**Hand-over after the visit to the car-park operator**

They run large car parks where few bays have a charger. They want a mobile charging robot: it is called to a parked electric car, an attendant plugs it in by hand, and it then goes back to refill. A remote driver moves it, so he must see ahead and behind.

**Energy**
- 30 kWh store; 60 kW DC output at 200 to 750 V.
- Car plug and DC refill to GB/T 20234.3, AC refill to GB/T 20234.2. Refill at up to 60 kW DC or 7 kW AC.
- Four full discharges in an 8-hour shift, with a DC point at hand.
- The plug must reach 2.5 m from the robot.

**Getting about**
- At most 1,750 long, 1,050 wide and 1,550 mm high; under 800 kg, for their tail lift.
- At least 5 km/h. It must climb 15% ramps and stand on them with the power off.
- Turn round in a 6 m aisle; pass over an object 80 mm high.
- Stop within 2 m from full speed, ramps included.

**People**
- Anyone nearby must be able to stop it, and it must stop when it meets somebody. It must not drive off while plugged in.
- A dead robot must be movable: 1.5 kN towing pull. Bumps of 2 kN at either end must do no harm.
- It should look friendly, and show from afar which way it faces.

**Surroundings**
- Outdoors, in rain and sun, -20 to 50 °C.

**Business**
- 100 a year. Middle price: a working tool, but one that stands in public. Their own mechanics will service it.

Processes and suppliers are open.

---

**What 60 kW asks of a 30 kWh store**

At 95% conversion, plus 1 kW for cooling and controls, the store gives 60 / 0.95 + 1 = 64 kW. I take 96 lithium iron phosphate cells of 100 Ah in series: 96 x 3.2 V = 307 V, 30.7 kWh. The current is 209 A, or 2.1C, and 240 A at 267 V, where the charger backs off.

Ordinary energy cells, good for about 1C, would need a second string. That adds some 200 kg and breaks the 800 kg limit. So I specify power cells: 300 A continuous, 0.5 milliohm at most. They weigh 96 x 2.2 = 211 kg.

**One layer of cells, low down**

Six modules of 16 cells lie on the deck, 851 mm across and 956 long. Two layers would free floor area, but would lift half the cells by 250 mm and the centre of mass by about 106 x 250 / 715 = 37 mm. One layer fits the width, so it wins. Converters and the high-voltage box stand on a shelf above, the output modules on a second one.

**Heat is stored, then removed**

The cells and links have about 51.5 milliohm, so 209 A makes 2.25 kW. A chiller of that size is heavy, and a discharge lasts only 27 minutes. I fit 1.2 kW through two cold plates. The remaining 1.7 MJ warms 211 kg of cells by about 8 K. A discharge and a DC refill together leave 7.0 MJ, which takes 97 minutes to remove. That sets the pace.

**Steering in an aisle**

Skid steering needs no linkage, but at friction 0.7 it asks about 0.7 x 7,000 N x 0.355 m / 0.804 m = 2.2 kN from each side, or 480 N m at the wheels. That is far more than travel needs. I steer the front wheels with a rack. At 31 degrees of inner lock the turning centre lies 710 / tan 31 + 330 = 1,512 mm from the centreline, and the outer corner sweeps a circle under 4.6 m.

Turning the wheels at rest with the brakes on asks an estimated 46 N m at the pinion. The worm gear motor gives 26 rated and 50 peak; its gearbox is good for 45 continuously. Standing turns at full lock must therefore be short. For an estimate, 46 is too near 50: it is to be measured, and may ask for a larger motor.

**Frame and suspension**

Two 60 x 40 x 3 rails in S355 carry everything. With 715 kg spread evenly and a 3 g bump, the rear overhang puts 0.78 kN m into each: 780,000 / 8,500 = 92 MPa.

In front, wishbones pivot between two 6 mm bulkheads; the rear one also holds the rack. The 25 mm spindle sees 5.6 kN x 52 mm = 290 N m, about 190 MPa, so it is 42CrMo4. Each front hub runs on a sealed double-row bearing.

At the rear, a bought transaxle hangs on a trailing frame with one ball at its nose, a lateral rod and two spring dampers. Two hub motors would save the axle, but need two controllers and two parking brakes. All wheels have 25 mm of travel each way.

**The ramp**

A 15% ramp asks 715 x 9.81 x 0.148 = 1,040 N, and about 105 N of rolling drag: 254 N m at the wheels. The 8 N m motor through 25:1 gives 8 x 25 x 0.95 = 190 N m rated, 380 peak. It climbs 15% on overload and about 10% continuously. At 1,800 rpm it does 6 km/h. A spring-applied brake of 16 N m on the motor holds 400 N m against 231; a pull handle in the rear locker frees it for towing.

**Stopping**

An electric ram pushes a tandem master cylinder; its circuits are split diagonally over four discs. 1.2 kN on 19 mm gives 4.2 MPa, and the 30 mm caliper pistons then give about 155 N m a wheel. Weight moves forward, so the rear tyres slide first. About 2.4 kN remains, which stops the robot in roughly 0.9 m on the level and 1.8 m down a 15% ramp, with 0.3 s of ram travel.

Four stop buttons and the remote stop open the contactors and apply both brakes. Radars and bumper strips stop the drives, as do the door and plug-holster switches.

**Air and cables**

The two 30 kW output modules lose about 3.2 kW into a closed duct with four 120 mm fans, in on the left and out on the right. If half the fans' free flow survives filter and louvres, the air warms by about 26 K.

Store and output cables are 70 mm². The store's cables rise at the rear, most low-voltage and signal cables at the front. Hoses and cables to the axle and knuckles have slack. The charging lead leaves by a flapped notch, so the door is shut during a charge.

**Skins at a hundred a year**

Injection tools for panels over a metre long don't pay. The rounded lower body and roof are vacuum-formed ASA; the upper body bends in one direction only, so it is folded aluminium with a hot-bent acrylic face. Eyes and light strips shine through the face. Foam tape lets the plastic grow on the metal. Brackets, trays and bulkheads are laser cut, hubs turned, knuckles milled.

**Building and opening it**

The welded frame takes the steering, the front corners, the rear axle, the brake tray and the low-voltage bays. Deck, cold plates and modules follow, then the upper frame on eight M10 bolts, its shelves, the wiring and the skins. The filter comes out behind four screws, and flanks and bumpers unscrew. Lifting out a battery module means taking off the upper frame first: the price of the low store. Whether their mechanics can do it, and with what hoist, has to be worked out.

**Check against the brief**

- Store: met, 30.7 kWh; about 27 kWh reaches the car.
- 60 kW at 200 to 750 V: missed below 300 V, since the plug is rated 200 A; 40 kW at 200 V. For the buyer: is that enough? Full power there takes 300 A all the way from the output modules to the plug.
- Refill and plugs: met by the ratings of the bought parts.
- Four discharges a shift: about 97 minutes a cycle, so met by estimate, to be tested. Aged cells lengthen the pauses.
- Reach: about 2.8 m of a 3.5 m lead lies outside; to be tested.
- Size: met with the wheels straight, as on the tail lift: 1,554 x 934 x 1,398 mm. At full lock the tyres swing out of their arches and span about 1,070, over the 1,050 allowed. For the buyer: does the limit hold there too? If so, the lock must be cut.
- Mass: the first estimate is 650 kg; adding up the pieces gives about 715. Met either way, to be weighed.
- Speed: met, 6 km/h.
- Ramp: climbing is missed on long ramps and met on short ones only; the time on overload is to be tested. Long ramps ask 254 / (25 x 0.95) = 10.7 N m, so the motor must be rated 12, as the mass is still to be weighed. At the same diameter its 110 mm core would grow by half, or 55 mm, and only about 35 are free between the parking brake and the left damper's spring. A thicker or better cooled motor, and its room on the axle, have to be worked out. Holding is met in torque, but only the rear wheels hold: parked nose down, they need a friction of about 0.42, which ice won't give. Braking all four would still ask 0.15, more than ice gives. For the buyer: may iced and snowy ramps be barred? On wet, painted ramps the hold is to be tested; if it fails, the front wheels need a parking brake too.
- Turning: met, under 4.6 m.
- Clearance: open. At full bump the tyres must squash by less than 9.5 mm, which is to be measured; otherwise the bulkheads must end higher. At ride height the bolts of the lower ball joints hang lowest, at 115 mm, and they ride with the wheels. The front bulkheads, at 118, come down to 93 with both axles at full bump, and to 118 - 25 x 809 / 710 = 89.5 if only the front axle bottoms. The tow eyes are only 23 deep and end at 127; if only the rear axle bottoms, they come down to 127 - 25 x 1,046 / 710 = 90. Eyes 40 deep would come down to 73.
- Stopping: 1.8 m, but without the delay of radar or radio, and 0.1 s at 6 km/h takes 0.17 m. So 2 m isn't shown: the delays have to be worked out, and the stop tested.
- Towing and bumps: met in strength. A tow eye takes a shackle with an 8 mm pin and stands edge-on to the pull: 1,500 x 14 / 1,307 = 16 MPa at its weld. A hanger sees about 98 MPa with 2 kN at the bumper's end. S355 yields at 355. Moving a dead robot is to be tested with the wheels straight, and missed with them turned: a 50:1 worm gear hardly turns backwards, so the wheels keep the angle at which they stopped. The worm shaft needs a hand crank to straighten them, through a flexible shaft that comes out between the left wheels: the front one bars the straight way. The shaft's way past the master cylinder and the brake hoses, and its end in the sill, have to be worked out.
- Stopping for people, and not leaving while plugged in: provided for, to be tested. Stop buttons at the rear and radars at the ends alone would leave out people at the sides. So two of the four buttons sit on the side panels, just behind the face and 1 m up, and each flank hides a radar between the wheels. The radar's stop field must be short enough to pull up beside a parked car; whether it then covers the whole side is to be tested.
- Heat: missed if a full discharge starts with the cells at 50 °C, since they may reach only 55. So the controller lets one start only at 45 °C or below; from 50 °C the chiller needs 211 x 5 / 1.2 = 880 s, about 15 minutes, to get there. The duct at 50 °C is to be tested. So is the chiller's output there: four cycles need 4 x 7.0 MJ / 8 h = 0.97 kW.
- Cold: the 1 kW heater needs about 90 minutes to bring the cells from -20 to 5 °C before a refill. A full discharge at -20 °C is unproven: it needs the cell maker's cold resistance, or the same heating first.
- Rain: to be tested. Sun: a flank 1,250 long grows about 1.5 mm at each end over 30 K. At 50 °C in full sun a flank may be 55 K warmer than when it was fitted: 1.5 x 55 / 30 = 2.8 mm, which would close a 1 mm seam. Nose and tail grow toward it by about 0.5 mm, so their seams to the flanks are 5 mm wide.
- Remote view and friendly look: cameras at both ends and lit eyes; to be judged in use.
- Standing in public: open. The locker's knob is drawn with a keyhole, but the parts list doesn't ask for a key. Without one, anyone can free the parking brake on a ramp, so the lock must be ordered keyed.
- Cost: not costed, so the middle price is open; parts and work have to be priced before release.

The thinnest metal margin I know of is the bracket of the rear ball: about 300 MPa, of 355, if a 3 g bump meets full thrust.

**Open points**

The model below doesn't have the hand crank or the stronger motor, and its parts list doesn't yet ask for a keyed lock.

- Release waits for: crank, motor, lock, prices, the buyer's answers.

design.py (build123d, millimetres) builds the pieces and their assembly, and ends with product, the parts list, where each made piece names the folder of its shop programs. Its other words: bodies: what moves as one, the first standing still; joins: how the copies of a body hold; joints: a tree, each at 0 in the pose drawn; loops: pins that close a linkage; couples: gears, screws, belts and cables; rolls: how it runs on the floor; springs: their two ends; cables: drawn only; order: each copy with the way it comes from, and how far; show: about six seconds of the product at work; along: threaded on before the wire is fixed; yearly: how many are made in a year; spec: the ratings, loads, sizes and flows of such a product; drives: what moves each axis; unit: two parts of one bought reducer or screw; tolerances: datums, sizes and fits that matter, by piece. Part 1 of 6:

FILE: design.py
"""Mobile charging robot: a 30 kWh store and 60 kW DC charger on four wheels. The nose points to -y, the robot's left is +x."""
import functools
from math import atan2, cos, degrees, hypot, radians, sin, tan

from build123d import *


BOTH = (1, -1)  # left, right
FOOT = (Align.CENTER, Align.CENTER, Align.MIN)
HEAD = (Align.CENTER, Align.CENTER, Align.MAX)
CLEAR = {3: 3.4, 4: 4.5, 5: 5.5, 6: 6.6, 8: 9, 10: 11, 12: 13}  # clearance holes by thread

# Wheels
AXLE_Y, AXLE_Z = 355, 222
TYRE_D, TYRE_W, TYRE_X = 444, 114, 402
DISC_D, DISC_X, DISC_T, DISC_DEPTH = 318, 467, 2.9, 4
DIMPLE_D, DIMPLE_FLOOR, DIMPLE_DEPTH = 70, 44, 9

# Lower body
BODY_X, BODY_FRONT, BODY_REAR, BODY_R = 455, -755, 715, 110
SKIN = 4
BODY_LOW, BELT_Z, NOSE_Z = 176, 612, 545
BODY_SEAM = 5  # between the flanks and nose or tail, which grow in the sun
SHOULDER_W, SHOULDER_H, SHOULDER_R = 15, 32, 16
RAMP_TOP, RAMP_FOOT, RAMP_R = -430, -622, 90
ARCH_R = 238
CHIN_Z, CHIN_X = 214, 340  # the lower edge rises over the bumpers
SILL_Z = 142
BUMPER_LOW, BUMPER_TOP, BUMPER_X, BUMPER_PROUD, BUMPER_R, BUMPER_DRAFT = 147, 211, 431, 42, 130, 3

# Fascia
FASCIA_Z, FASCIA, FASCIA_R = 361, (740, 232), 70
BEZEL_T, BEZEL_DEPTH, BEZEL_SLOPE = 3, 20, 17
PANE, PANE_R, PANE_T, PANE_LAP = (674, 178), 42, 4, 6
LAMP_X, LAMP_W, LAMP_PITCH, LAMP_H = 253, 30, 45, (89, 113, 138)
LENS_T, BOND = 5, 0.1

# Upper body
UPPER_X, UPPER_FRONT, UPPER_REAR, LEAN = 434, -734, 694, 1.3  # at the height of the nose
ROOF_Z = 1342
CORNER_R, CHEEK_R, FACET_W, FACET_ANGLE, TAIL_R = 95, 55, 32, 35, 100
FACE_T, PANEL_T = 4, 2
FACE_LOW, FACE_SEAM, SEAM = 500, -606, 1
BELT_SEAL, BELT_SEAL_DROP, BELT_SEAL_IN, SEAL_BITE = 6, 1, 16.5, 1  # closed-cell foam under the edge of the lower body: section, depth under the edge, inset, squeeze
FLANK_SEAL = (10, 5)  # the same along the flanks: height and thickness
EYE_Z, EYE_TIP, EYE_END, EYE_RISE, EYE_W = 908, 96, 191, 90, 30
STRIP_Z, STRIP_L, STRIP_W = 979, 588, 24
VENT_Y, VENT_TOP, LOUVRES, LOUVRE_PITCH = 140, 1318, 8, 23
LOUVRE_L, LOUVRE_W, LOUVRE_H, VENT_T = 450, 18, 10.5, 1.5
ROOF_T, ROOF_R, RIM_IN, RIM_TOP, CROWN_IN, HEIGHT = 3.8, 102, 17, 1374, 90, 1398
ROOF_GAP, ROOF_SEAL = 3, (12, 4)  # a foam strip lies under the roof's edge
DECK_Z, DECK_T, POST_X = 480, 4, 392
DECK_TOP = DECK_Z + DECK_T

# Foam tape, which lets the plastic skins grow on the metal behind them
TAPE, TAPE_T = (25, 120), 1.5
TAPED_X, TAPED_FRONT, TAPED_REAR, TAPED_FACE = BODY_X - SKIN - TAPE_T, BODY_FRONT + SKIN + TAPE_T, BODY_REAR - SKIN - TAPE_T, FACE_T + TAPE_T
FLANK_TAPES = [(s * y, z) for s in BOTH for y, z in ((90, 260), (90, 410), (576, 410))]
TAPE_X, FACE_TAPES = (-220, 0, 220), [(x, z) for x in (-250, 0, 250) for z in (-270, 10, 290)]
END_TAPES = [(s * 125, 493) for s in BOTH] + [(x, 230) for x in TAPE_X]

# Chassis
TUBE, SQUARE = (40, 60, 3), (30, 30, 2)
RAIL_X, FRAME_Z, CROSS_Y, OUTRIGGER_END = 175, DECK_Z - TUBE[1], (-590, -20, 560), 398
SHEET_T, PLATE_T, ARM_T, TRAY_T = 2, 6, 10, 3
FRONT_IN, REAR_IN = TAPED_FRONT + SHEET_T, TAPED_REAR - SHEET_T
BEAM_L, BEAM_Z, BUMPER_BOLTS, BUMPER_BAR = 680, 180, (-295, -215, 215, 295), (630, 30, 8)
CONTACT, CONTACT_WAY = (620, 20, 10), 10  # the switching strip in each bumper, and the hole for its lead
KEEL_X, KEEL_Z = 80, 165
TRAY_Z, TRAY_W, FRONT_TRAY, MID_TRAY = KEEL_Z + SQUARE[1] / 2, 400, (-684, -472), (-180, -28)
FOOT_BOLTS = (295, 345)
HOUSING_R, HOUSING_TOP, HOUSING_X, HOUSING_LOW, HOUSING_STUDS = 258, 118, (305, 445), 185, [(360, s * 95) for s in BOTH]
END_TAB, LAND, END_SCREWS, END_SCREW_IN, VALANCE_END = 80, 126, (-250, 0, 250), 52, 540
SILL_HALF, SILL_STEP, SIDE_RADAR_Z = 590, 345, 320
SLEEVES = {6: (10.2, 1.6, 10.5), 8: (13.5, 2.3, 13.75), 10: (17.2, 2.9, 17.5)}  # pipe that keeps a bolt from crushing a tube, welded in and dressed flush: diameter, wall and its hole, by thread
WAY_D = 60  # cable ways through deck and shelves
PILOT, STANDOFF_HOLE, STUD_HOLE, SENSOR_STUD, SIGNAL_HOLE, LOOM_HOLE = 3.8, 4.2, 6, 5, 16, 30  # for ST4.8 tapping screws, M3 clinch standoffs, M6 and M5 clinch studs and two small grommets
CLINCH = {4: 5.4, 5: 6.4, 6: 8.7, 8: 10.5}  # holes for clinch nuts, by thread

# Front suspension and steering
KINGPIN_X, PIVOT_X, TRAVEL = 330, 130, 25
UPRIGHT, NUT_RECESS = (64, 100, 40), (44, 10)  # the spindle's nut is sunk, to clear the spring seat at full droop
STUD_NECK, STUD_THREAD, BALL_D, TAB_BOLTS = 32, 26, 24, [(36, 20), (36, -20)]
LOWER_Z, UPPER_Z, RACK_Z = AXLE_Z - UPRIGHT[1] / 2 - STUD_NECK, AXLE_Z + UPRIGHT[1] / 2 + ARM_T + STUD_NECK, AXLE_Z + UPRIGHT[1] / 2 - STUD_NECK
EYE_TUBE, BUSH = (32, 20, 176), (16, 22, 16, 28, 3)  # bush: bore, outside, length, flange, flange thickness
PIN_HALF, SHIM_T = 91.2, 2
BULKHEAD_HALF = PIN_HALF + SHIM_T
STEER_ARM, ARM_SCREW, PLATE_SCREWS = (-40, 98), 22, (40, 48)  # at the inner lock of 31 degrees, arm and tie rod are 36 degrees off dead centre
MODULE, TEETH, RACK_D, RACK_PITCH_LINE, RACK_TEETH, RACK_TRAVEL = 2, 18, 25, 9.5, 19, 48
GEAR_CASE, RACK_BUSH = (124, 56, -30, 50), (25, 32, 20, 39, 3.5)  # length, depth, under and over the pinion
CASE_SCREWS, MOTOR_SCREWS = ([(s * x, z) for s in BOTH for z in (-20, 2)] for x in (48, 63))
ENCODER_SCREWS = (38, 38)
PINION_Z, RACK_Y = RACK_Z - RACK_PITCH_LINE - MODULE * TEETH / 2, -AXLE_Y + BULKHEAD_HALF - GEAR_CASE[1] / 2
RACK_HALF, SOCKET_L, ROD_END_L = GEAR_CASE[0] / 2 + RACK_BUSH[4] + RACK_TRAVEL, 20, 55
LUG_H, LUG_W, LUG_GAP, DAMPER_X = 26, 36, 16, 262
DAMPER_L, DAMPER_STROKE, SEAT_DROP, SPRING_L, SPRING_D = 240, 17, 32, 160, 64
FRONT_WIRE, REAR_WIRE, PRELOAD = 11, 10.5, (20, 22)  # 123 and 96 N/mm: the robot's weight takes up the preload, and the seat rings set its height

# Hubs and brakes, measured outward from the steering axis
WHEEL_FACE, WHEEL_PCD, HUB_D, HUB_PILOT = 84, 100, 122, 62
WHEEL_BOLT, WHEEL_BOLT_L, BOLT_HOLE, BOLT_SEAT = (12, 1.5), 22, 14, 1  # thread and pitch; the 60 degree seat ends so far above the hub
HUB_IN, HUB_OUT, HUB_BARREL, ROTOR_AT = 40, 96, 66, 56
WHEEL_BEARING, BEARING_AT = (25, 52, 37), 44
ROTOR_D, ROTOR_T, ROTOR_PCD, CALIPER_BOLTS = 170, 4, 84, [(72, 24), (72, -24)]
BRAKE_Y, BRAKE_H, BRAKE_GAP, BRAKE_STROKE, BRAKE_T, BRAKE_BOLTS = -135, 42, 70, 28, 5, 60

# Rear suspension and axle
TRAIL_Z, BRACKET, BRACKET_HOLE = 170, (48, 56), 36
NOSE_Y = CROSS_Y[1] + PLATE_T / 2 + BRACKET_HOLE
PAD_X, PAD_BOLTS, REAR_DAMPER_Y, REAR_DAMPER_Z = 232, (34, 66), 243, 438
TRAIL_ARM = ((26, 88), (206, 288))
LATERAL_Y, LATERAL_X = 470, TUBE[0] / 2 + BRACKET_HOLE - RAIL_X
LATERAL_Z = TRAIL_Z + ARM_T / 2 + STUD_NECK
CASE_X, LAY_AT, MOTOR_AT, MOTOR_ANGLE, MOTOR_L, MOTOR_D = (-120, -40), 91, 145, 30, 160, 130

# Battery: 6 modules of 2 x 8 prismatic power cells
CELL, TERMINAL, LINK = (36.5, 130, 220), (18, 4), (62, 24, 2)
ROW_PITCH, BAY, CASE_T, END_T, LINER_T = 133, 35, 2, 12, 1
PAD_T, CELL_GAP = 3, 2  # the foam between cells, free and as banded
CELL_PITCH = CELL[0] + CELL_GAP
PACK_X, PACK_Y, PACK_W, PACK_H, PACK_BOLTS = 50, (-380, -60, 260), 316, CELL[2] + 30, (60, 235)
PACK_L = CASE_T + BAY + 2 * END_T + 8 * CELL_PITCH + CELL_GAP
SOCKET_Y, SOCKET_Z, MONITOR, MONITOR_Z = 85, CELL[2] + 2, (170, 80), 80

# Cold plates under the modules, and their chiller
COLD_X, COLD_T, COLD_LID, CHANNEL, CHANNEL_X = (100, 398), 8, 2, (30, 5), (177, 329)
COLD_PORTS, STUB_D, STUB_BORE, STUB_L, STUB_WAY = [(215, 372), (268, 325)], 13, 9, 36, 24
PACK_FLOOR = DECK_TOP + COLD_T + COLD_LID

# Upper frame and what it carries
FRAME_TOP, FOOT_T, SHELF_T = ROOF_Z - PANEL_T, 5, 3
POST_Y, SHELF_Z, SHELF_Y = (CROSS_Y[0], CROSS_Y[2]), (780, 1140), ((-560, 410), (-120, 400))
RAIL_HOLES = (-535, -400, -90, 60, 370, 505)
SHELF_SCREWS, PANEL_SCREWS, SKIRT_X, SKIRT_Y = ((-400, 60, 370), (-90, 370)), (-535, -90, 60, 505), 413, 70
ROOF_RAIL, ROOF_SCREW_X, TOP_SCREW_X = -380, 270, 200
LOCKER_Y, LOCKER_X, LOCKER_Z, LOCKER_SCREWS, LOCKER_LIP = 435, 370, (500, 1308), (540, 900, 1260), 545
REAR_SEAM = POST_Y[1]
DOOR_Z, DOOR_OPENING, DOOR_LAP, DOOR_T, SEAL_T, SEAL_GAP = 940, (440, 580), 15, 3, 5, 3.5
HINGE_X, HINGE_Z, HINGE_HOLES, DOOR_SWING, LOCK_X = 245, (748, 1132), (28, 15), 110, -190
LEAD_D, NOTCH_X, NOTCH = 36, -150, (44, 60)  # the charging lead, and its way out under the shut door
STOP_X, STOP_Z, STOP_HOLE = 200, 1292, 22.3
SIDE_STOP = (-520, 1000)  # y and z of the stop buttons on the side panels
POWER, POWER_LIFT, FAN, FAN_HOLES, FAN_X, FAN_Z = (460, 300, 88), 2, (120, 38), 105, 373, 1226
DECK_EARTH, SHELF_EARTH, SIDE_EARTH, REAR_EARTH = (0, 445), (-300, 370), (416, 500), (125, 668)  # earth studs: x and y
UPPER_EARTH, LID_EARTH, BOX_EARTH = (-294, 330), (-205, 105), (105, 60)  # the last: y and z on the end of the high-voltage box
DOOR_EARTH, LOCKER_EARTHS = (170, 900), [(-250, 900), (-250, 840), (190, 540)]  # x and z
HV_BOX, HV_Y, HV_T, HV_PITCH, HV_STUD = (470, 300, 130), 110, 1.5, 70, 64
BOARD_T, EYE_BOARD, LAMP_BOARD, CONTROL_BOARD = 1.6, (136, 220), (136, 150), (160, 100)


# ---------------------------------------------------------------- shared features

def block(x0, x1, y0, y1, z0, z1):
    """A box between two corners, to be added to or cut from a piece."""
    return Solid.make_box(abs(x1 - x0), abs(y1 - y0), abs(z1 - z0), Plane((min(x0, x1), min(y0, y1), min(z0, z1))))


def rod(d, start, end):
    """A round bar or hole between two points."""
    way = Vector(end) - Vector(start)
    return Solid.make_cylinder(d / 2, way.length, Plane(origin=start, z_dir=way))


def outline(points, radius=0):
    """A polygon; a third number gives a corner its own radius."""
    face = Face(Wire.make_polygon([p[:2] for p in points]))
    for x, y, *own in points:
        if r := (own[0] if own else radius):
            face = face.fillet_2d(r, [face.vertices().sort_by_distance((x, y, 0))[0]])
    return face if face.normal_at().Z > 0 else -face


def prism(face, plane, start, end):
    """A flat outline laid on a plane and drawn out along its normal."""
    return Solid.extrude(plane.offset(start) * face, plane.z_dir * (end - start))


def turned(points):
    """A (radius, height) outline turned about z."""
    return Solid.revolve(Plane.XZ * outline(points), 360, Axis.Z)


def grid(dx, dy, x=0, y=0):
    """The corners of a rectangle of holes."""
    return [(x + i * dx / 2, y + j * dy / 2) for i in BOTH for j in BOTH]


def circle_of(d, count, start=0):
    return [(d / 2 * cos(radians(start + 360 * k / count)), d / 2 * sin(radians(start + 360 * k / count))) for k in range(count)]


def holes(d, points, plane=Plane.XY, start=-20, end=20):
    """Round holes at points of a plane, between two depths."""
    return [Solid.make_cylinder(d / 2, end - start, Plane(plane.from_local_coords((x, y, start)), plane.x_dir, plane.z_dir)) for x, y in points]


def cut(*tools):
    add([solid for tool in tools for solid in (tool if isinstance(tool, list) else [tool])], mode=Mode.SUBTRACT)


def strip(points, t, r=None):
    """The section of a bent sheet, t thick to the left of the points; r is the inner bend radius (a third number gives a bend its own)."""
    line = [Vector(*p[:2]) for p in points]
    normals = [Vector(-(b - a).Y, (b - a).X).normalized() for a, b in zip(line, line[1:])]
    near, far = [], []
    for k, p in enumerate(line):
        m, n = normals[max(k - 1, 0)], normals[min(k, len(normals) - 1)]
        q, turn = p + (m + n) * (t / (1 + m.dot(n))), m.cross(n).Z
        inner = points[k][2] if len(points[k]) > 2 else r or t
        near.append((p.X, p.Y, inner + t * (turn > 0) if abs(turn) > 1e-6 else 0))
        far.append((q.X, q.Y, inner + t * (turn < 0) if abs(turn) > 1e-6 else 0))
    return outline(near + far[::-1])


def rounded(w, h, r, x=0, y=0):
    return outline([(x - w / 2, y - h / 2), (x + w / 2, y - h / 2), (x + w / 2, y + h / 2), (x - w / 2, y + h / 2)], r)


def stadium(length, width):
    """A slot along y."""
    r, s = width / 2, (length - width) / 2
    return Face(Wire([Edge.make_line((r, -s), (r, s)), Edge.make_three_point_arc((r, s), (0, s + r), (-r, s)), Edge.make_line((-r, s), (-r, -s)), Edge.make_three_point_arc((-r, -s), (0, -s - r), (r, -s))]))


def edges_at(part, axis, value):
    return part.edges().filter_by(lambda e: all(abs(tuple(e.position_at(u))[axis] - value) < 1e-3 for u in (0, 0.5, 1)))


def mirrored(piece, plane=Plane.YZ):
    with BuildPart() as other:
        add(piece.mirror(plane))
    return other.part


def plate(face, t, *bores):
    """A flat piece on z = 0; each of bores is a diameter and the points where it goes through."""
    with BuildPart() as flat:
        extrude(face, t)
        for d, points in bores:
            with Locations(*points):
                Cylinder(d / 2, t, align=FOOT, mode=Mode.SUBTRACT)
    return flat.part


def box_tube(section, length, *drilled):
    """Hollow section to EN 10219, along z from 0."""
    w, h, wall = section
    with BuildPart() as tube:
        with BuildSketch():
            RectangleRounded(w, h, 2 * wall)
            RectangleRounded(w - 2 * wall, h - 2 * wall, wall, mode=Mode.SUBTRACT)
        extrude(amount=length)
        if drilled:
            cut(*drilled)
    return tube.part


def lathe(points, *cuts):
    """A round piece from its (radius, z) outline."""
    with BuildPart() as body:
        with BuildSketch(Plane.XZ):
            add(outline(points))
        revolve(axis=Axis.Z)
        if cuts:
            cut(*cuts)
    return body.part


def ring(bore, d, height):
    return lathe([(bore / 2, 0), (d / 2, 0), (d / 2, height), (bore / 2, height)])


def hexagon(flats, z0, z1):
    return prism(outline(circle_of(flats / cos(radians(30)), 6)), Plane.XY, z0, z1)


def ball(d):
    return Solid.make_sphere(d / 2)


# ---------------------------------------------------------------- standard parts

FLATS, WASHER_T = {5: 8, 6: 10, 8: 13, 10: 16, 12: 18, 20: 30}, 3


def screw(d, length, head, *recess):
    with BuildPart() as fastener:
        add(turned([(0, -length), (d / 2 - 0.6, -length), (d / 2, 0.6 - length), (d / 2, 0), (0, 0)]))
        add(head)
        if recess:
            cut(*recess)
    return fastener.part


def make_cap_screw(d, length):  # ISO 4762
    r, key = {3: (2.75, 2.5), 4: (3.5, 3), 5: (4.25, 4), 6: (5, 5), 8: (6.5, 6), 10: (8, 8)}[d]
    return screw(d, length, turned([(0, 0), (r, 0), (r, 0.9 * d), (r - 0.1 * d, d), (0, d)]), hexagon(key, 0.45 * d, d))


def make_button_screw(d, length):  # ISO 7380
    r, h, key = {3: (2.85, 1.65, 2), 4: (3.8, 2.2, 2.5), 5: (4.75, 2.75, 3), 6: (5.25, 3.3, 4)}[d]
    return screw(d, length, turned([(0, 0), (r, 0), (r, 0.25 * h), (0.5 * r, h), (0, h)]), hexagon(key, 0.35 * h, h))


def make_hex_bolt(d, length):  # ISO 4017
    return screw(d, length, hexagon(FLATS[d], 0, {6: 4, 8: 5.3, 10: 6.4}[d]))


def make_tapping_screw():  # ST4.8 x 13
    return lathe([(0, -13), (0.5, -13), (2.4, -9.2), (2.4, 0), (4.55, 0), (4.55, 2.3), (3, 4), (0, 4)], block(-2.4, 2.4, -0.5, 0.5, 1.8, 4), block(-0.5, 0.5, -2.4, 2.4, 1.8, 4))


def nut(d, flats, height, collar=0):
    with BuildPart() as hexagonal:
        add(hexagon(flats, 0, height))
        if collar:
            Cylinder(0.47 * flats, height + collar, align=FOOT)
        Hole(d / 2)
    return hexagonal.part


def make_lock_nut(d):  # ISO 10511
    return nut(d, FLATS[d], {5: 4.7, 6: 5.2, 8: 6.8, 10: 8.4, 12: 10.8, 20: 18}[d], 0.3 * d)


def make_thin_nut(d):  # ISO 4035
    return nut(d, FLATS[d], d / 2)


def make_clinch_nut(d):
    body, height = {4: (7.9, 2), 5: (8.7, 2), 6: (11, 4), 8: (12.7, 5.5)}[d]
    return lathe([(d / 2, -0.9), (CLINCH[d] / 2, -0.9), (CLINCH[d] / 2, 0), (body / 2, 0), (body / 2, height), (d / 2, height)])


def make_clinch_stud(d, length):  # its head is flush with the sheet
    return lathe([(0, 0), (d / 2, 0), (d / 2, length - 0.6), (d / 2 - 0.6, length), (0, length)])


def make_washer():  # ISO 7089 M20
    return ring(21, 37, WASHER_T)


def make_terminal_screw(d, length):
    """ISO 4017 with a captive conical washer to DIN 6796, which is drawn flat and lies on z = 0."""
    washer, t, head = {6: (14, 1.5, 4), 8: (18, 2, 5.3)}[d]
    return screw(d, length - t, [rod(washer, (0, 0, 0), (0, 0, t)), hexagon(FLATS[d], t, t + head)])


def make_standoff(length):
    return ring(3, STANDOFF_HOLE, length)


def make_flanged_bush(bore, d, length, flange, lip):
    """The flange's back lies on z = 0; its outside is r7."""
    r = (d + 0.05) / 2
    return lathe([(bore / 2, lip - length), (r - 0.4, lip - length), (r, lip - length + 0.8), (r, 0), (flange / 2, 0), (flange / 2, lip), (bore / 2, lip)])


def raceway(bore, d, width, rib, gap=0):
    split = bore / 2 + 0.16 * (d - bore) + gap
    return [(split, width / 4 - gap), (split + rib, width / 4 - gap), (split + rib, 3 * width / 4 + gap), (split, 3 * width / 4 + gap)] if rib else [(split, width / 2)]


def make_inner_ring(bore, d, width, rib=0):
    race = raceway(bore, d, width, rib)
    return lathe([(bore / 2, 0), (race[0][0], 0), *race, (race[0][0], width), (bore / 2, width)])


def make_outer_ring(bore, d, width, rib=0):
    race, land = raceway(bore, d, width, rib, 0.03), d / 2 - (d - bore) / 7
    return lathe([(race[0][0], 0.3), (land, 0.3), (land, 0), (d / 2, 0), (d / 2, width), (land, width), (land, width - 0.3), (race[0][0], width - 0.3), *race[::-1]])


def make_key(width, height, length):  # DIN 6885 A
    return plate(stadium(length, width), height)


def make_grommet(hole, bore, panel):
    """The panel lies from z = 0 to its thickness."""
    lip = hole / 2 + (1.4 if hole > SIGNAL_HOLE else 1.1)
    return lathe([(bore / 2, -2.5), (hole / 2, -2.5), (lip, -1), (lip, 0), (hole / 2, 0), (hole / 2, panel), (lip, panel), (lip, panel + 1), (hole / 2, panel + 2.5), (bore / 2, panel + 2.5)])


# ---------------------------------------------------------------- lower body

SHOULDER_ANGLE = degrees(atan2(SHOULDER_W, SHOULDER_H))
SHOULDER_TIP = SHOULDER_W + SKIN / cos(radians(SHOULDER_ANGLE))
SIDE_FRONT, SIDE_REAR = BODY_FRONT + BODY_R, BODY_REAR - BODY_R


def body_plan(inset):
    return rounded(2 * (BODY_X - inset), BODY_REAR - BODY_FRONT - 2 * inset, BODY_R - inset, y=(BODY_FRONT + BODY_REAR) / 2)


@functools.cache
def tub(top, inset, over=0):
    """The lower body, filled, with a level shoulder; inset: below the outer face; over: carried on past the trimmed edges."""
    crease = top - SHOULDER_H - inset * tan(radians(SHOULDER_ANGLE / 2))
    with BuildPart() as solid:
        add(prism(body_plan(inset), Plane.XY, BODY_LOW - over, crease))
        extrude(solid.faces().sort_by(Axis.Z)[-1], top + over - crease, taper=SHOULDER_ANGLE)
        fillet(edges_at(solid, 2, crease), SHOULDER_R - inset)
    return solid.part


def chin_outline():
    """What is trimmed off the lower edge of nose and tail, seen along y."""
    rise, run = CHIN_Z - BODY_LOW, BODY_X - CHIN_X
    with BuildSketch() as chin:
        with BuildLine():
            top = Line((-CHIN_X, CHIN_Z), (CHIN_X, CHIN_Z))
            TangentArc(top @ 1, (CHIN_X + run, CHIN_Z - rise), tangent=(1, 0))
            TangentArc(top @ 0, (-CHIN_X - run, CHIN_Z - rise), tangent=(-1, 0))
            Polyline((-BODY_X, BODY_LOW), (-BODY_X - 60, BODY_LOW - 45), (BODY_X + 60, BODY_LOW - 45), (BODY_X, BODY_LOW))
        make_face()
    return chin.sketch.face()


def fascia_outline(inset=0):
    return rounded(FASCIA[0] - 2 * inset, FASCIA[1] - 2 * inset, FASCIA_R - inset)


def end_panel(top, start, end, opening=None):
    outer, inner, chin = tub(top, 0), tub(top, SKIN, 10), chin_outline()
    with BuildPart() as panel:
        add(outer)
        cut(inner)
        add(block(-BODY_X, BODY_X, start, end, 0, top), mode=Mode.INTERSECT)
        cut(prism(chin, Plane.XZ, -start, -end))
        if opening:
            cut(prism(opening, Plane.XZ, -start, -end))
    return panel.part


def nose_opening():
    return Pos(0, FASCIA_Z) * fascia_outline(-1)


def make_nose_panel():
    return end_panel(NOSE_Z, BODY_FRONT, SIDE_FRONT - BODY_SEAM, nose_opening())


def make_tail_panel():
    return end_panel(BELT_Z, SIDE_REAR + BODY_SEAM, BODY_REAR)


def belt_line(drop, over):
    """The side panel seen along x, its top edge lowered by drop and its ends and foot longer by over."""
    slide = drop * tan(atan2(BELT_Z - NOSE_Z, RAMP_TOP - RAMP_FOOT) / 2)
    front, rear, low = SIDE_FRONT - over, SIDE_REAR + over, BODY_LOW - over
    return outline([(front, low), (rear, low), (rear, BELT_Z - drop), (RAMP_TOP + slide, BELT_Z - drop, RAMP_R - drop), (RAMP_FOOT + slide, NOSE_Z - drop, RAMP_R + drop), (front, NOSE_Z - drop)])


@functools.cache
def flank(inset, depth):
    """The left side of the lower body, filled to a depth, its shoulder running out on all four edges."""
    crease = SHOULDER_H + inset * tan(radians(SHOULDER_ANGLE / 2))
    with BuildPart() as solid:
        extrude(Plane.YZ.offset(BODY_X - inset) * belt_line(crease, 20), depth - inset, dir=(-1, 0, 0), taper=SHOULDER_ANGLE - 90)
        fillet(edges_at(solid, 0, BODY_X - inset).filter_by(lambda e: e.center().Z > NOSE_Z - 2 * SHOULDER_H), SHOULDER_R - inset)
    return solid.part


def make_left_flank_panel():
    outer, inner = flank(0, SHOULDER_TIP + 2), flank(SKIN, SHOULDER_TIP + 4)
    with BuildPart() as panel:
        add(outer)
        cut(inner)
        add(prism(belt_line(0, 0), Plane.YZ, 0, BODY_X + 1), mode=Mode.INTERSECT)
        cut(holes(2 * ARCH_R, [(s * AXLE_Y, AXLE_Z) for s in BOTH], Plane.YZ, 0, BODY_X + 1))
    return panel.part


def make_right_flank_panel():
    return mirrored(make_left_flank_panel())


def make_body_tape():
    return plate(rounded(*TAPE, 0), TAPE_T)


@functools.cache
def bezel_form(inset, over=0):
    """The fascia's bezel, filled: it stands on z = 0 and rises toward the viewer."""
    foot = SKIN + 2
    slope = atan2(BEZEL_SLOPE, BEZEL_DEPTH - foot)
    with BuildPart() as solid:
        extrude(Plane.XY.offset(-over) * fascia_outline(inset - over * tan(radians(5))), foot + over - inset * tan(slope / 2), taper=5)
        crease = solid.faces().sort_by(Axis.Z)[-1]
        extrude(crease, BEZEL_DEPTH - inset - crease.center().Z, taper=degrees(slope))
        fillet(edges_at(solid, 2, BEZEL_DEPTH - inset) + edges_at(solid, 2, crease.center().Z), 7 - inset)
    return solid.part


def make_fascia_bezel():
    outer, inner = bezel_form(0), bezel_form(BEZEL_T, 2)
    with BuildPart() as bezel:
        add(outer)
        cut(inner, prism(rounded(*PANE, PANE_R), Plane.XY, 0, BEZEL_DEPTH))
    return bezel.part


LAMP_BARS = [(LAMP_X + (k - 1) * LAMP_PITCH, h) for k, h in enumerate(LAMP_H)]


def make_fascia_window():
    with BuildPart() as pane:
        extrude(rounded(PANE[0] + PANE_LAP, PANE[1] + PANE_LAP, PANE_R + PANE_LAP / 2), PANE_T)
        cut([prism(Pos(s * x, 0) * stadium(h, LAMP_W), Plane.XY, 0, PANE_T) for x, h in LAMP_BARS for s in BOTH])
    return pane.part


def lens(length, width):
    with BuildPart() as bar:
        extrude(stadium(length - 2 * BOND, width - 2 * BOND), LENS_T)
    return bar.part


def make_short_lamp_lens():
    return lens(LAMP_H[0], LAMP_W)


def make_middle_lamp_lens():
    return lens(LAMP_H[1], LAMP_W)


def make_long_lamp_lens():
    return lens(LAMP_H[2], LAMP_W)


@functools.cache
def bumper_form():
    """The bumper before its back is hollowed to the valance; the origin lies on the floor under the valance's face."""
    nose, half, grow = -TAPE_T - SKIN - BUMPER_PROUD, BUMPER_X + 25, 60 * tan(radians(BUMPER_DRAFT))
    side, low, top = BUMPER_X + grow, BUMPER_LOW - grow, BUMPER_TOP + grow
    with BuildPart() as solid:
        extrude(Plane.XZ * Pos(0, 0, -60) * outline([(-side, low, 16), (side, low, 16), (side, top, 50), (-side, top, 50)]), 60 - nose + 1, taper=BUMPER_DRAFT)
        add(prism(outline([(-half, nose, BUMPER_R), (half, nose, BUMPER_R), (half, 120), (-half, 120)]), Plane.XY, 0, BELT_Z), mode=Mode.INTERSECT)
        fillet(solid.edges().filter_by(lambda e: e.center().Y < 55 and e.bounding_box().size.X + e.bounding_box().size.Z > 5 and e.bounding_box().max.Y < 55), 6)
    return solid.part


def valance_plan(grow=0):
    """What the valance fills, from its face backward."""
    half = TAPED_X + grow
    return outline([(-half, -grow, BODY_R), (half, -grow, BODY_R), (half, 200), (-half, 200)])


def skin_room():
    """What nose or tail fills, where its lower edge comes down behind the bumper's horns."""
    return (prism(valance_plan(TAPE_T + SKIN + SEAM), Plane.XY, BODY_LOW, BELT_Z) - prism(Pos(0, -SEAM) * chin_outline(), Plane.XZ, -220, 20)).solid()


def bumper_recess():
    return [prism(rounded(BUMPER_BAR[0] + 0.4, BUMPER_BAR[1] + 0.4, 5, y=BEAM_Z), Plane.XZ, 0, BUMPER_BAR[2]),
            prism(rounded(CONTACT[0] + 0.4, CONTACT[1] + 0.4, 3, y=BEAM_Z), Plane.XZ, BUMPER_BAR[2], BUMPER_BAR[2] + CONTACT[2])]


def make_bumper():
    form, skin = bumper_form(), skin_room()
    with BuildPart() as bumper:
        add(form)
        cut(prism(valance_plan(), Plane.XY, 0, BELT_Z), skin, bumper_recess(), block(-BODY_X, BODY_X, BUMPER_PROUD, BODY_R, 0, BELT_Z))  # the horns end blunt
    return bumper.part


def make_bumper_bar():
    with BuildPart() as bar:
        extrude(rounded(*BUMPER_BAR[:2], 5), BUMPER_BAR[2])
        cut(holes(8, [(x, 0) for x in BUMPER_BOLTS]), holes(CONTACT_WAY, [(0, 0)]))
    return bar.part


CONTACT_TAIL = BUMPER_BAR[2] + SHEET_T + TUBE[0] + 3


def make_contact_strip():
    """A moulded sleeve takes its lead through bar, valance and beam."""
    with BuildPart() as edge:
        extrude(rounded(*CONTACT[:2], 3), CONTACT[2])
        Cylinder(CONTACT_WAY / 2 - 0.5, CONTACT_TAIL, align=HEAD)
    return edge.part


# ---------------------------------------------------------------- upper body

def lean_at(z):
    return (z - NOSE_Z) * tan(radians(LEAN))


FACET_RUN = FACET_W + CHEEK_R * tan(radians(FACET_ANGLE / 2)) + CORNER_R * tan(radians(45 - FACET_ANGLE / 2))
FACET_X, FACET_Y = FACET_RUN * sin(radians(FACET_ANGLE)), FACET_RUN * cos(radians(FACET_ANGLE))


def upper_corners(z, inset):
    """The left half of the upper body's plan, before its corners are rounded."""
    x, y, level = UPPER_X - lean_at(z), UPPER_FRONT + lean_at(z), inset / cos(radians(LEAN))
    return [(x - FACET_X - level * tan(radians(45 - FACET_ANGLE / 2)), y + level), (x - level, y + FACET_Y + level * tan(radians(FACET_ANGLE / 2))), (x - level, UPPER_REAR - inset)]


@functools.cache
def cabin(inset):
    """The upper body, filled."""
    plans = [Wire.make_polygon([(x, y, z) for x, y in half] + [(-x, y, z) for x, y in half[::-1]]) for z in (DECK_Z - 20, ROOF_Z + 20) for half in [upper_corners(z, inset)]]
    with BuildPart() as solid:
        ends = [Face(w) for w in plans]
        walls = [Face(Wire.make_polygon([a.start_point(), a.end_point(), b.end_point(), b.start_point()])) for a, b in zip(plans[0].order_edges(), plans[1].order_edges())]
        add(Solid(Shell(ends + walls)).fix())
        for (x, y), r in zip(upper_corners((DECK_Z + ROOF_Z) / 2, inset), (CORNER_R, CHEEK_R, TAIL_R)):
            fillet([solid.edges().sort_by_distance((s * x, y, (DECK_Z + ROOF_Z) / 2))[0] for s in BOTH], r - inset)
    return solid.part


def face_plane(z):
    """On the outside of the face: x to the right, y up, z out."""
    return Plane((0, UPPER_FRONT + lean_at(z), z), (1, 0, 0), (0, -cos(radians(LEAN)), sin(radians(LEAN))))


def side_plane(side, y, z):
    """On the outside of a side panel: y up, z out."""
    return Plane((side * (UPPER_X - lean_at(z)), y, z), (0, side, 0), (side * cos(radians(LEAN)), 0, sin(radians(LEAN))))


def strip_plane(side):
    """On the middle of a corner's flat: y up, z out."""
    a, b, _ = (Vector(side * x, y, STRIP_Z) for x, y in upper_corners(STRIP_Z, 0))
    across, up = (b - a).normalized(), Vector(-side * lean_at(NOSE_Z + 1), lean_at(NOSE_Z + 1), 1).normalized()
    out = across.cross(up) * side
    return Plane(b - across * (CHEEK_R * tan(radians(FACET_ANGLE / 2)) + FACET_W / 2), up.cross(out), out)


def chevron(width):
    """The eye on the robot's left, with its tip at the origin."""
    with BuildSketch() as eye:
        arm, angle = hypot(EYE_END - EYE_TIP, EYE_RISE), degrees(atan2(EYE_RISE, EYE_END - EYE_TIP))
        for s in BOTH:
            with Locations(((EYE_END - EYE_TIP) / 2, s * EYE_RISE / 2)):
                SlotCenterToCenter(arm, width, rotation=s * angle)
        fillet(eye.vertices().filter_by(lambda v: abs(v.Y) < 0.01 and v.X > 0), 2 + (EYE_W - width) / 2 if width <= EYE_W else 2)
    return eye.sketch.face()


EYE_PLACES = [face_plane(EYE_Z).location * Rot(0, 0, turn) * Pos(EYE_TIP, 0) for turn in (0, 180)]


def make_face_panel():
    """Cut flat, then heated and draped over a form."""
    outer, inner, eye = cabin(0), cabin(FACE_T), chevron(EYE_W)
    with BuildPart() as face:
        add(outer)
        cut(inner)
        add(block(-BODY_X, BODY_X, BODY_FRONT, FACE_SEAM, FACE_LOW, ROOF_Z), mode=Mode.INTERSECT)
        cut([prism(eye, Plane(place), -2 * FACE_T, 1) for place in EYE_PLACES])
        cut([prism(stadium(STRIP_L, STRIP_W), strip_plane(s), -FACE_T - 1, 1) for s in BOTH])
    return face.part


def make_eye_lens():
    eye = chevron(EYE_W - 2 * BOND)
    with BuildPart() as opal:
        extrude(eye, LENS_T)
    return opal.part


def make_strip_lens():
    return lens(STRIP_L, STRIP_W)


REAR_FLANGE = 293  # half the length of the rear panel's flanges
PANEL_SPAN = (POST_Y[0] + 30, POST_Y[1] - 30)  # the flanges lie between the posts
VENT_Z = VENT_TOP - (LOUVRES - 1) * LOUVRE_PITCH / 2
VENT_OPENING = (LOUVRE_L + 6, LOUVRES * LOUVRE_PITCH + 1)
SKIRT_SCREWS = [(SKIRT_X, y + s * SKIRT_Y) for y in (-AXLE_Y, 0, AXLE_Y) for s in BOTH]
VENT_PLATE, HATCH_SCREWS = (LOUVRE_L + 54, LOUVRES * LOUVRE_PITCH + 14), grid(LOUVRE_L + 36, 140)  # the screws hold the plate on the left side


def side_panel(*hatch):
    outer, inner = cabin(0), cabin(PANEL_T)
    low, top = UPPER_X - lean_at(DECK_TOP), UPPER_X - lean_at(ROOF_Z)
    channel = strip([(SKIRT_X - 13, DECK_TOP), (low, DECK_TOP), (top, ROOF_Z), (POST_X - 12, ROOF_Z)], PANEL_T)
    with BuildPart() as panel:
        add(outer)
        cut(inner)
        add(block(0, BODY_X, FACE_SEAM + SEAM, REAR_SEAM, DECK_TOP, ROOF_Z), mode=Mode.INTERSECT)
        cut([block(0, BODY_X, PANEL_SPAN[0] - 3, PANEL_SPAN[1] + 3, z - 7, z + 7) for z in (DECK_TOP, ROOF_Z)])  # bend reliefs
        add(prism(channel, Plane.XZ, -PANEL_SPAN[0], -PANEL_SPAN[1]))
        cut(prism(rounded(*VENT_OPENING, 3), side_plane(1, VENT_Y, VENT_Z), -5, 1), holes(STOP_HOLE, [(0, 0)], side_plane(1, *SIDE_STOP), -5, 5), *hatch)
        cut(holes(CLEAR[5], [(POST_X, y) for y in PANEL_SCREWS], Plane.XY.offset(ROOF_Z)), holes(CLINCH[6], SKIRT_SCREWS, Plane.XY.offset(DECK_TOP)), holes(STUD_HOLE, [SIDE_EARTH], Plane.XY.offset(DECK_TOP)))
    return panel.part


def make_left_side_panel():
    return side_panel(holes(CLINCH[4], HATCH_SCREWS, side_plane(1, VENT_Y, VENT_Z)))


def make_right_side_panel():
    return mirrored(side_panel())


def louvre(drop):
    """A louvre's hood, filled: open toward -y, falling to the other three sides."""
    half, w, h = LOUVRE_L / 2, LOUVRE_W / 2, LOUVRE_H
    foot = [(-half, -w, drop), (half, -w, drop), (half, w, drop), (-half, w, drop)]
    ridge = [(-half + h, -w, drop + h), (half - h, -w, drop + h)]
    faces = [foot, [foot[0], foot[1], ridge[1], ridge[0]], [foot[1], foot[2], ridge[1]], [foot[2], foot[3], ridge[0], ridge[1]], [foot[3], foot[0], ridge[0]]]
    return Solid(Shell([Face(Wire.make_polygon(f)) for f in faces])).fix()


LOUVRE_ROWS = [(k - (LOUVRES - 1) / 2) * LOUVRE_PITCH for k in range(LOUVRES)]


def make_louvre_plate():
    with BuildPart() as plate:
        Box(*VENT_PLATE, VENT_T, align=FOOT)
        with Locations(*[(0, y) for y in LOUVRE_ROWS]):
            add(louvre(VENT_T))
            add(louvre(0), mode=Mode.SUBTRACT)
        cut(holes(CLEAR[4], HATCH_SCREWS))
    return plate.part


@functools.cache
def roof_form(inset, over=0):
    """The roof cap, filled."""
    rim, crown = atan2(RIM_IN, RIM_TOP - ROOF_Z), atan2(CROWN_IN - RIM_IN, HEIGHT - RIM_TOP)
    grow = 1 - inset / cos(rim) + over * tan(rim)
    half, front = UPPER_X - lean_at(ROOF_Z) + grow, UPPER_FRONT + lean_at(ROOF_Z) - grow
    crease = RIM_TOP - inset * sin((rim + crown) / 2) / cos((crown - rim) / 2)
    with BuildPart() as solid:
        extrude(Plane.XY.offset(ROOF_Z - over) * rounded(2 * half, UPPER_REAR + grow - front, ROOF_R + grow, y=(front + UPPER_REAR + grow) / 2), crease - ROOF_Z + over, taper=degrees(rim))
        extrude(solid.faces().sort_by(Axis.Z)[-1], HEIGHT - inset - crease, taper=degrees(crown))
        fillet(edges_at(solid, 2, crease), 24 - inset)
        fillet(edges_at(solid, 2, HEIGHT - inset), 50 - inset)
    return solid.part


def make_roof_cap():
    outer, inner = roof_form(0), roof_form(ROOF_T, 5)
    with BuildPart() as roof:
        add(outer)
        cut(inner, block(-BODY_X, BODY_X, BODY_FRONT, BODY_REAR, ROOF_Z, ROOF_Z + ROOF_GAP))
    return roof.part


def make_roof_seal():
    half, front, (width, thick) = UPPER_X - lean_at(ROOF_Z), UPPER_FRONT + lean_at(ROOF_Z), ROOF_SEAL
    with BuildPart() as seal:
        for inset, mode in ((0, Mode.ADD), (width, Mode.SUBTRACT)):
            extrude(rounded(2 * (half - inset), UPPER_REAR - front - 2 * inset, ROOF_R - inset, y=(front + UPPER_REAR) / 2), thick, mode=mode)
    return seal.part


RIB_T = 10


def make_face_rib():
    """Lies on a front post, behind the face's free edge."""
    low, high = FACE_LOW + 5, ROOF_Z - 4
    return plate(outline([(POST_X - 12, low), *((UPPER_X - lean_at(z) - FACE_T, z) for z in (low, high)), (POST_X - 12, high)]), RIB_T)


SEAM_SEAL_T, SEAM_BITE, SEAM_SQUEEZE = 20, 1.5, 0.27


def make_seam_seal():
    """Squeezed between a post's outer face and the panels, behind a seam of the upper body."""
    post = POST_X + SQUARE[0] / 2
    outer = [(UPPER_X - lean_at(z) - PANEL_T + SEAM_BITE, z) for z in (DECK_TOP + FOOT_T, FRAME_TOP)]
    inner = [(x - (x - SEAM_BITE - post) / (1 - SEAM_SQUEEZE), z) for x, z in outer]
    return plate(outline(outer + inner[::-1]), SEAM_SEAL_T)


def end_seal(top, start, end):
    """Fills the gap between nose or tail and the upper body."""
    half = [(x, y, r - SEAL_BITE) for (x, y), r in zip(upper_corners(top, SEAL_BITE), (CORNER_R, CHEEK_R, TAIL_R))]
    with BuildPart() as seal:
        extrude(body_plan(BELT_SEAL_IN), BELT_SEAL)
        cut(prism(outline(half + [(-x, y, r) for x, y, r in half[::-1]]), Plane.XY, 0, BELT_SEAL))
        add(block(-BODY_X, BODY_X, start, end, 0, BELT_SEAL), mode=Mode.INTERSECT)
    return seal.part


def make_nose_seal():
    return end_seal(NOSE_Z, BODY_FRONT, SIDE_FRONT)


def make_tail_seal():
    return end_seal(BELT_Z, SIDE_REAR, BODY_REAR)


def make_flank_seal():
    with BuildPart() as seal:
        extrude(belt_line(BELT_SEAL_DROP, 0), FLANK_SEAL[1])
        extrude(belt_line(BELT_SEAL_DROP + FLANK_SEAL[0], 10), FLANK_SEAL[1], mode=Mode.SUBTRACT)
    return seal.part


# ---------------------------------------------------------------- wheels (axis z, outward; z = 0 on the middle of the tyre)

RIM_D, RIM_FLANGE_D, RIM_W, RIM_T, RIM_WELL_D = 254, 280, 80, 3, 226  # 10 inch rim


def make_tyre():
    r, w, seat = TYRE_D / 2, TYRE_W / 2, RIM_W / 2
    with BuildPart() as tyre:
        with BuildSketch(Plane.XZ):
            add(outline([(RIM_D / 2, -seat), (RIM_FLANGE_D / 2 + 1, -seat), (r - 68, -w, 20), (r, -w, 36), (r, w, 36), (r - 68, w, 20), (RIM_FLANGE_D / 2 + 1, seat), (RIM_D / 2, seat)]))
            add(outline([(RIM_D / 2, 9 - seat), (RIM_FLANGE_D / 2 + 4, 9 - seat), (r - 64, 8 - w, 12), (r - 13, 8 - w, 28), (r - 13, w - 8, 28), (r - 64, w - 8, 12), (RIM_FLANGE_D / 2 + 4, seat - 9), (RIM_D / 2, seat - 9)]), mode=Mode.SUBTRACT)
        revolve(axis=Axis.Z)
    return tyre.part


def bolt_cone():
    return turned([(0, 0), (BOLT_HOLE / 2, 0), (BOLT_HOLE / 2 + 7 * tan(radians(30)), 7), (0, 7)])


def make_wheel_bolt():
    return screw(WHEEL_BOLT[0], WHEEL_BOLT_L, [bolt_cone(), hexagon(17, 7, 19)])


def make_rim():
    r, w, face = RIM_D / 2, RIM_W / 2, WHEEL_FACE + KINGPIN_X - TYRE_X
    barrel = [(RIM_FLANGE_D / 2, -w), (r, -w), (r, -22), (RIM_WELL_D / 2, -12), (RIM_WELL_D / 2, 20), (r, 28), (r, w), (RIM_FLANGE_D / 2, w)]
    with BuildPart() as rim:
        revolve(Plane.XZ * strip([(x, y, 0.5) if k in (1, 6) else (x, y) for k, (x, y) in enumerate(barrel)], RIM_T), Axis.Z)
        add(turned([(HUB_PILOT / 2 + 0.1, face), (RIM_WELL_D / 2 - 1, face), (RIM_WELL_D / 2 - 1, face + 4), (HUB_PILOT / 2 + 0.1, face + 4)]))
        cut(holes(BOLT_HOLE, circle_of(WHEEL_PCD, 4)), [Pos(x, y, face + BOLT_SEAT) * bolt_cone() for x, y in circle_of(WHEEL_PCD, 4)], holes(30, circle_of(172, 8, 22.5), start=face, end=face + 4))
    return rim.part

@functools.cache
def disc_form(inset, over=0):
    """The wheel disc, filled: its face is at z = 0, with a dimple for the centre screw."""
    shift, low = inset * tan(atan2(DIMPLE_DEPTH, (DIMPLE_D - DIMPLE_FLOOR) / 2) / 2), -DIMPLE_DEPTH - 2 * DISC_T - over
    return turned([(0, low), (DISC_D / 2 - DISC_DEPTH - low - inset * 2 ** 0.5, low), (DISC_D / 2 - DISC_DEPTH - inset * tan(radians(22.5)), -inset, 10 - inset),
                   (DIMPLE_D / 2 + shift, -inset, 8 - inset), (DIMPLE_FLOOR / 2 + shift, -DIMPLE_DEPTH - inset, 4 + inset), (0, -DIMPLE_DEPTH - inset)])


def make_wheel_disc():
    with BuildPart() as disc:
        add(disc_form(0))
        cut(disc_form(DISC_T, 2), holes(CLEAR[6], [(0, 0)]))
        add(rod(DISC_D, (0, 0, -20), (0, 0, 1)), mode=Mode.INTERSECT)
    return disc.part


def make_centre_washer():
    with BuildPart() as washer:
        Cylinder(DIMPLE_FLOOR / 2 - 2, SHEET_T, align=FOOT)
        Hole(CLEAR[6] / 2)
    return washer.part


# ---------------------------------------------------------------- chassis

RAIL_IN, RAIL_OUT = RAIL_X - TUBE[0] / 2, RAIL_X + TUBE[0] / 2
RAIL_L, CROSS_L, OUTRIGGER_L, HANGER_L = REAR_IN - FRONT_IN, 2 * RAIL_IN, OUTRIGGER_END - RAIL_OUT, FRAME_Z - BEAM_Z - TUBE[1] / 2
KEEL_FROM = FRONT_IN + TUBE[0]
KEEL_L = CROSS_Y[1] - PLATE_T / 2 - KEEL_FROM
TRAY_SCREWS = (MID_TRAY[0] + 12, MID_TRAY[1] - 12)

# Cased units: length, width, height, cooling fins, and the plugs on the -y face as (x, z, diameter)
UNITS = {
    "Drive battery": (250, 110, 170, 0, [(-80, 140, 18), (80, 140, 18)]),
    "Control battery": (190, 84, 170, 0, [(-60, 140, 12), (60, 140, 12)]),
    "Motor controller": (180, 110, 60, 9, [(-70, 32, 20), (-35, 32, 12), (0, 32, 14), (35, 32, 12), (70, 32, 20)]),
    "Servo driver": (110, 50, 36, 5, [(-40, 16, 10), (-2, 16, 10), (19, 16, 10), (40, 16, 10), (-21, 16, 10)]),
    "AC charger": (280, 200, 90, 28, [(-90, 35, 22), (0, 35, 18), (90, 35, 12)]),
    "Drive converter": (240, 160, 70, 12, [(-80, 28, 16), (0, 28, 18), (80, 28, 12)]),
    "Control converter": (160, 100, 55, 8, [(-45, 22, 14), (45, 22, 14)]),
    "Battery master": (150, 90, 36, 0, [(-45, 18, 14), (0, 18, 14), (45, 18, 14), (22, 18, 10)]),
    "Charge controller": (150, 90, 36, 0, [(-45, 18, 14), (0, 18, 14), (45, 18, 14), (22, 18, 10), (-22, 18, 10)]),
    "Safety relay": (110, 70, 50, 0, [(x, 20, 12) for x in (-45, 15, 45, -15, 0, 30, -30)]),  # buttons and guards, drives, body controller, coils, supply, radio, bumpers and radars
    "Fuse box": (90, 110, 45, 0, [(x, 20, 10) for x in (-35, -21, -7, 7, 21, 35)]),  # charge controller, battery master, key, body controller, battery, safety relay
    "Fan hub": (70, 50, 25, 0, [(x, 12, 8) for x in (24, 12, 0, -12, -24)]),
    "Chiller": (480, 140, 200, 40, [(-215, 30, 19), (215, 30, 19), (0, 12, 14)]),
    "Radar": (70, 70, 24, 0, [(0, 13, 10)]),
    "Camera": (40, 40, 28, 0, [(0, 16, 10)]),
    "Horn": (50, 50, 30, 0, [(0, 16, 10)]),
    "Radio": (110, 70, 30, 0, [(x, 15, 12) for x in (0, 40, 20, -20, -40)]),  # body controller, safety relay, front camera, horn, rear camera
    "Smoke detector": (60, 60, 36, 0, [(0, 15, 10)]),
    "Insulation monitor": (70, 56, 30, 0, [(-24, 15, 10), (0, 15, 10), (24, 15, 10)]),
    "Precharge unit": (70, 56, 40, 4, [(-24, 15, 10), (0, 15, 10), (24, 15, 10)]),
}
UNITS["Output monitor"] = UNITS["Insulation monitor"]
PLUG_L, EAR, EAR_T = 14, 16, 3


def unit_holes(name):
    length, width = UNITS[name][:2]
    return grid(length + EAR, width - 24) if width > 70 else [(s * (length + EAR) / 2, 0) for s in BOTH]


def make_unit(name, fin_depth=12):
    length, width, height, fins, plugs = UNITS[name]
    with BuildPart() as case:
        extrude(rounded(length + 2 * EAR, width, 4), EAR_T)
        extrude(rounded(length, width, 6), height - fin_depth * bool(fins))
        if fins:
            with GridLocations((length - 16) / (fins - 1), 0, fins, 1):
                Box(3, width - 8, height, align=FOOT)
        add([rod(d, (x, 0, z), (x, -width / 2 - PLUG_L, z)) for x, z, d in plugs])
        cut(holes(CLEAR[5], unit_holes(name), end=EAR_T))
    return case.part


CHARGER_FAN, CHARGER_FINS = (120, 25), 36


def make_ac_charger():
    """Its own fan is sunk into deep fins, and blows down between them."""
    body, top, (side, depth) = make_unit("AC charger", CHARGER_FINS), UNITS["AC charger"][2], CHARGER_FAN
    with BuildPart() as charger:
        add([body, block(-side / 2, side / 2, -side / 2, side / 2, top - depth, top)])
        with BuildSketch(Plane.XY.offset(top)):
            Circle(side / 2 - 3)
            Circle(side / 6, mode=Mode.SUBTRACT)
        extrude(amount=-depth, mode=Mode.SUBTRACT)
    return charger.part


LENS_D, RADAR_WINDOW = 22, (56, 56, 6)


def make_camera():
    """Its sealed lens fills a hole in the sheet that it stands on."""
    body = make_unit("Camera")
    with BuildPart() as camera:
        add([body, rod(LENS_D - 0.4, (0, 0, 0), (0, 0, -PANEL_T))])
    return camera.part


def sensor_holes(name, x, z):
    return [(x + dx, z) for dx, _ in unit_holes(name)]


STRING_FUSE, STRING_FUSE_Y, STRING_GLAND = (110, 56, 70), -650, 24
STRING_SCREWS = [(s * (STRING_FUSE[0] + EAR) / 2, STRING_FUSE_Y) for s in BOTH]


def make_string_fuse():
    """Both cables enter from above."""
    length, width, height = STRING_FUSE
    with BuildPart() as case:
        extrude(rounded(length + 2 * EAR, width, 4), EAR_T)
        extrude(rounded(length, width, 6), height)
        with Locations(*[(s * STRING_GLAND, 0, height) for s in BOTH]):
            Cylinder(14, PLUG_L, align=FOOT)
        cut(holes(CLEAR[5], [(x, 0) for x, _ in STRING_SCREWS], end=EAR_T))
    return case.part


# Where the units stand: x, y and turn on what carries them
ON_FRONT_TRAY = {"Drive battery": (0, -616, 0), "Control battery": (0, -515, 180)}
ON_MID_BULKHEAD = {"Motor controller": (0, 360, 0), "Servo driver": (145, 347, 90)}
ON_LOWER_SHELF = {"AC charger": (-205, -290, 180), "Drive converter": (215, -290, 180), "Control converter": (270, -490, 0), "Battery master": (-270, -495, 0),
                  "Charge controller": (-320, 130, -90), "Safety relay": (97, -500, 0), "Fuse box": (15, -320, 0), "Fan hub": (325, 310, 0)}
ON_UPPER_SHELF = {"Radio": (-120, -78, 0), "Smoke detector": (120, -78, 0)}
IN_HV_BOX = {"Insulation monitor": (-35, -115, 180), "Precharge unit": (-178, -115, 180), "Output monitor": (140, 115, 0)}
CHILLER_Y, HORN_AT, CAMERA_Z = 575, (-105, 262), 1280


def holes_under(units, dy=0):
    return [tuple((Pos(x, y + dy) * Rot(0, 0, turn) * Pos(*p)).position)[:2] for name, (x, y, turn) in units.items() for p in unit_holes(name)]


def make_rail():
    return box_tube(TUBE, RAIL_L)


def make_cross_member():
    return box_tube(TUBE, CROSS_L)


def make_outrigger():
    return box_tube(TUBE, OUTRIGGER_L, holes(SLEEVES[10][2], [(0, x - RAIL_OUT) for x in FOOT_BOLTS], Plane.XZ, -40, 40))


def make_hanger():
    return box_tube(TUBE, HANGER_L)


def make_bumper_beam():
    return box_tube(TUBE, BEAM_L, holes(SLEEVES[8][2], [(0, x + BEAM_L / 2) for x in BUMPER_BOLTS], Plane.YZ, -30, 30), holes(CONTACT_WAY, [(0, BEAM_L / 2)], Plane.YZ, -30, 30))


def sleeve(thread, length):
    d, wall, _ = SLEEVES[thread]
    return ring(d - 2 * wall, d, length)


def make_outrigger_sleeve():
    return sleeve(10, TUBE[1])


def make_beam_sleeve():
    return sleeve(8, TUBE[0])


def make_keel():
    return box_tube(SQUARE, KEEL_L, holes(PILOT, [(0, y - KEEL_FROM) for y in TRAY_SCREWS], Plane.XZ, -20, 0))


WINDOW, WINDOW_Z = (190, 90, 30), 345  # the cable way through the front bulkheads
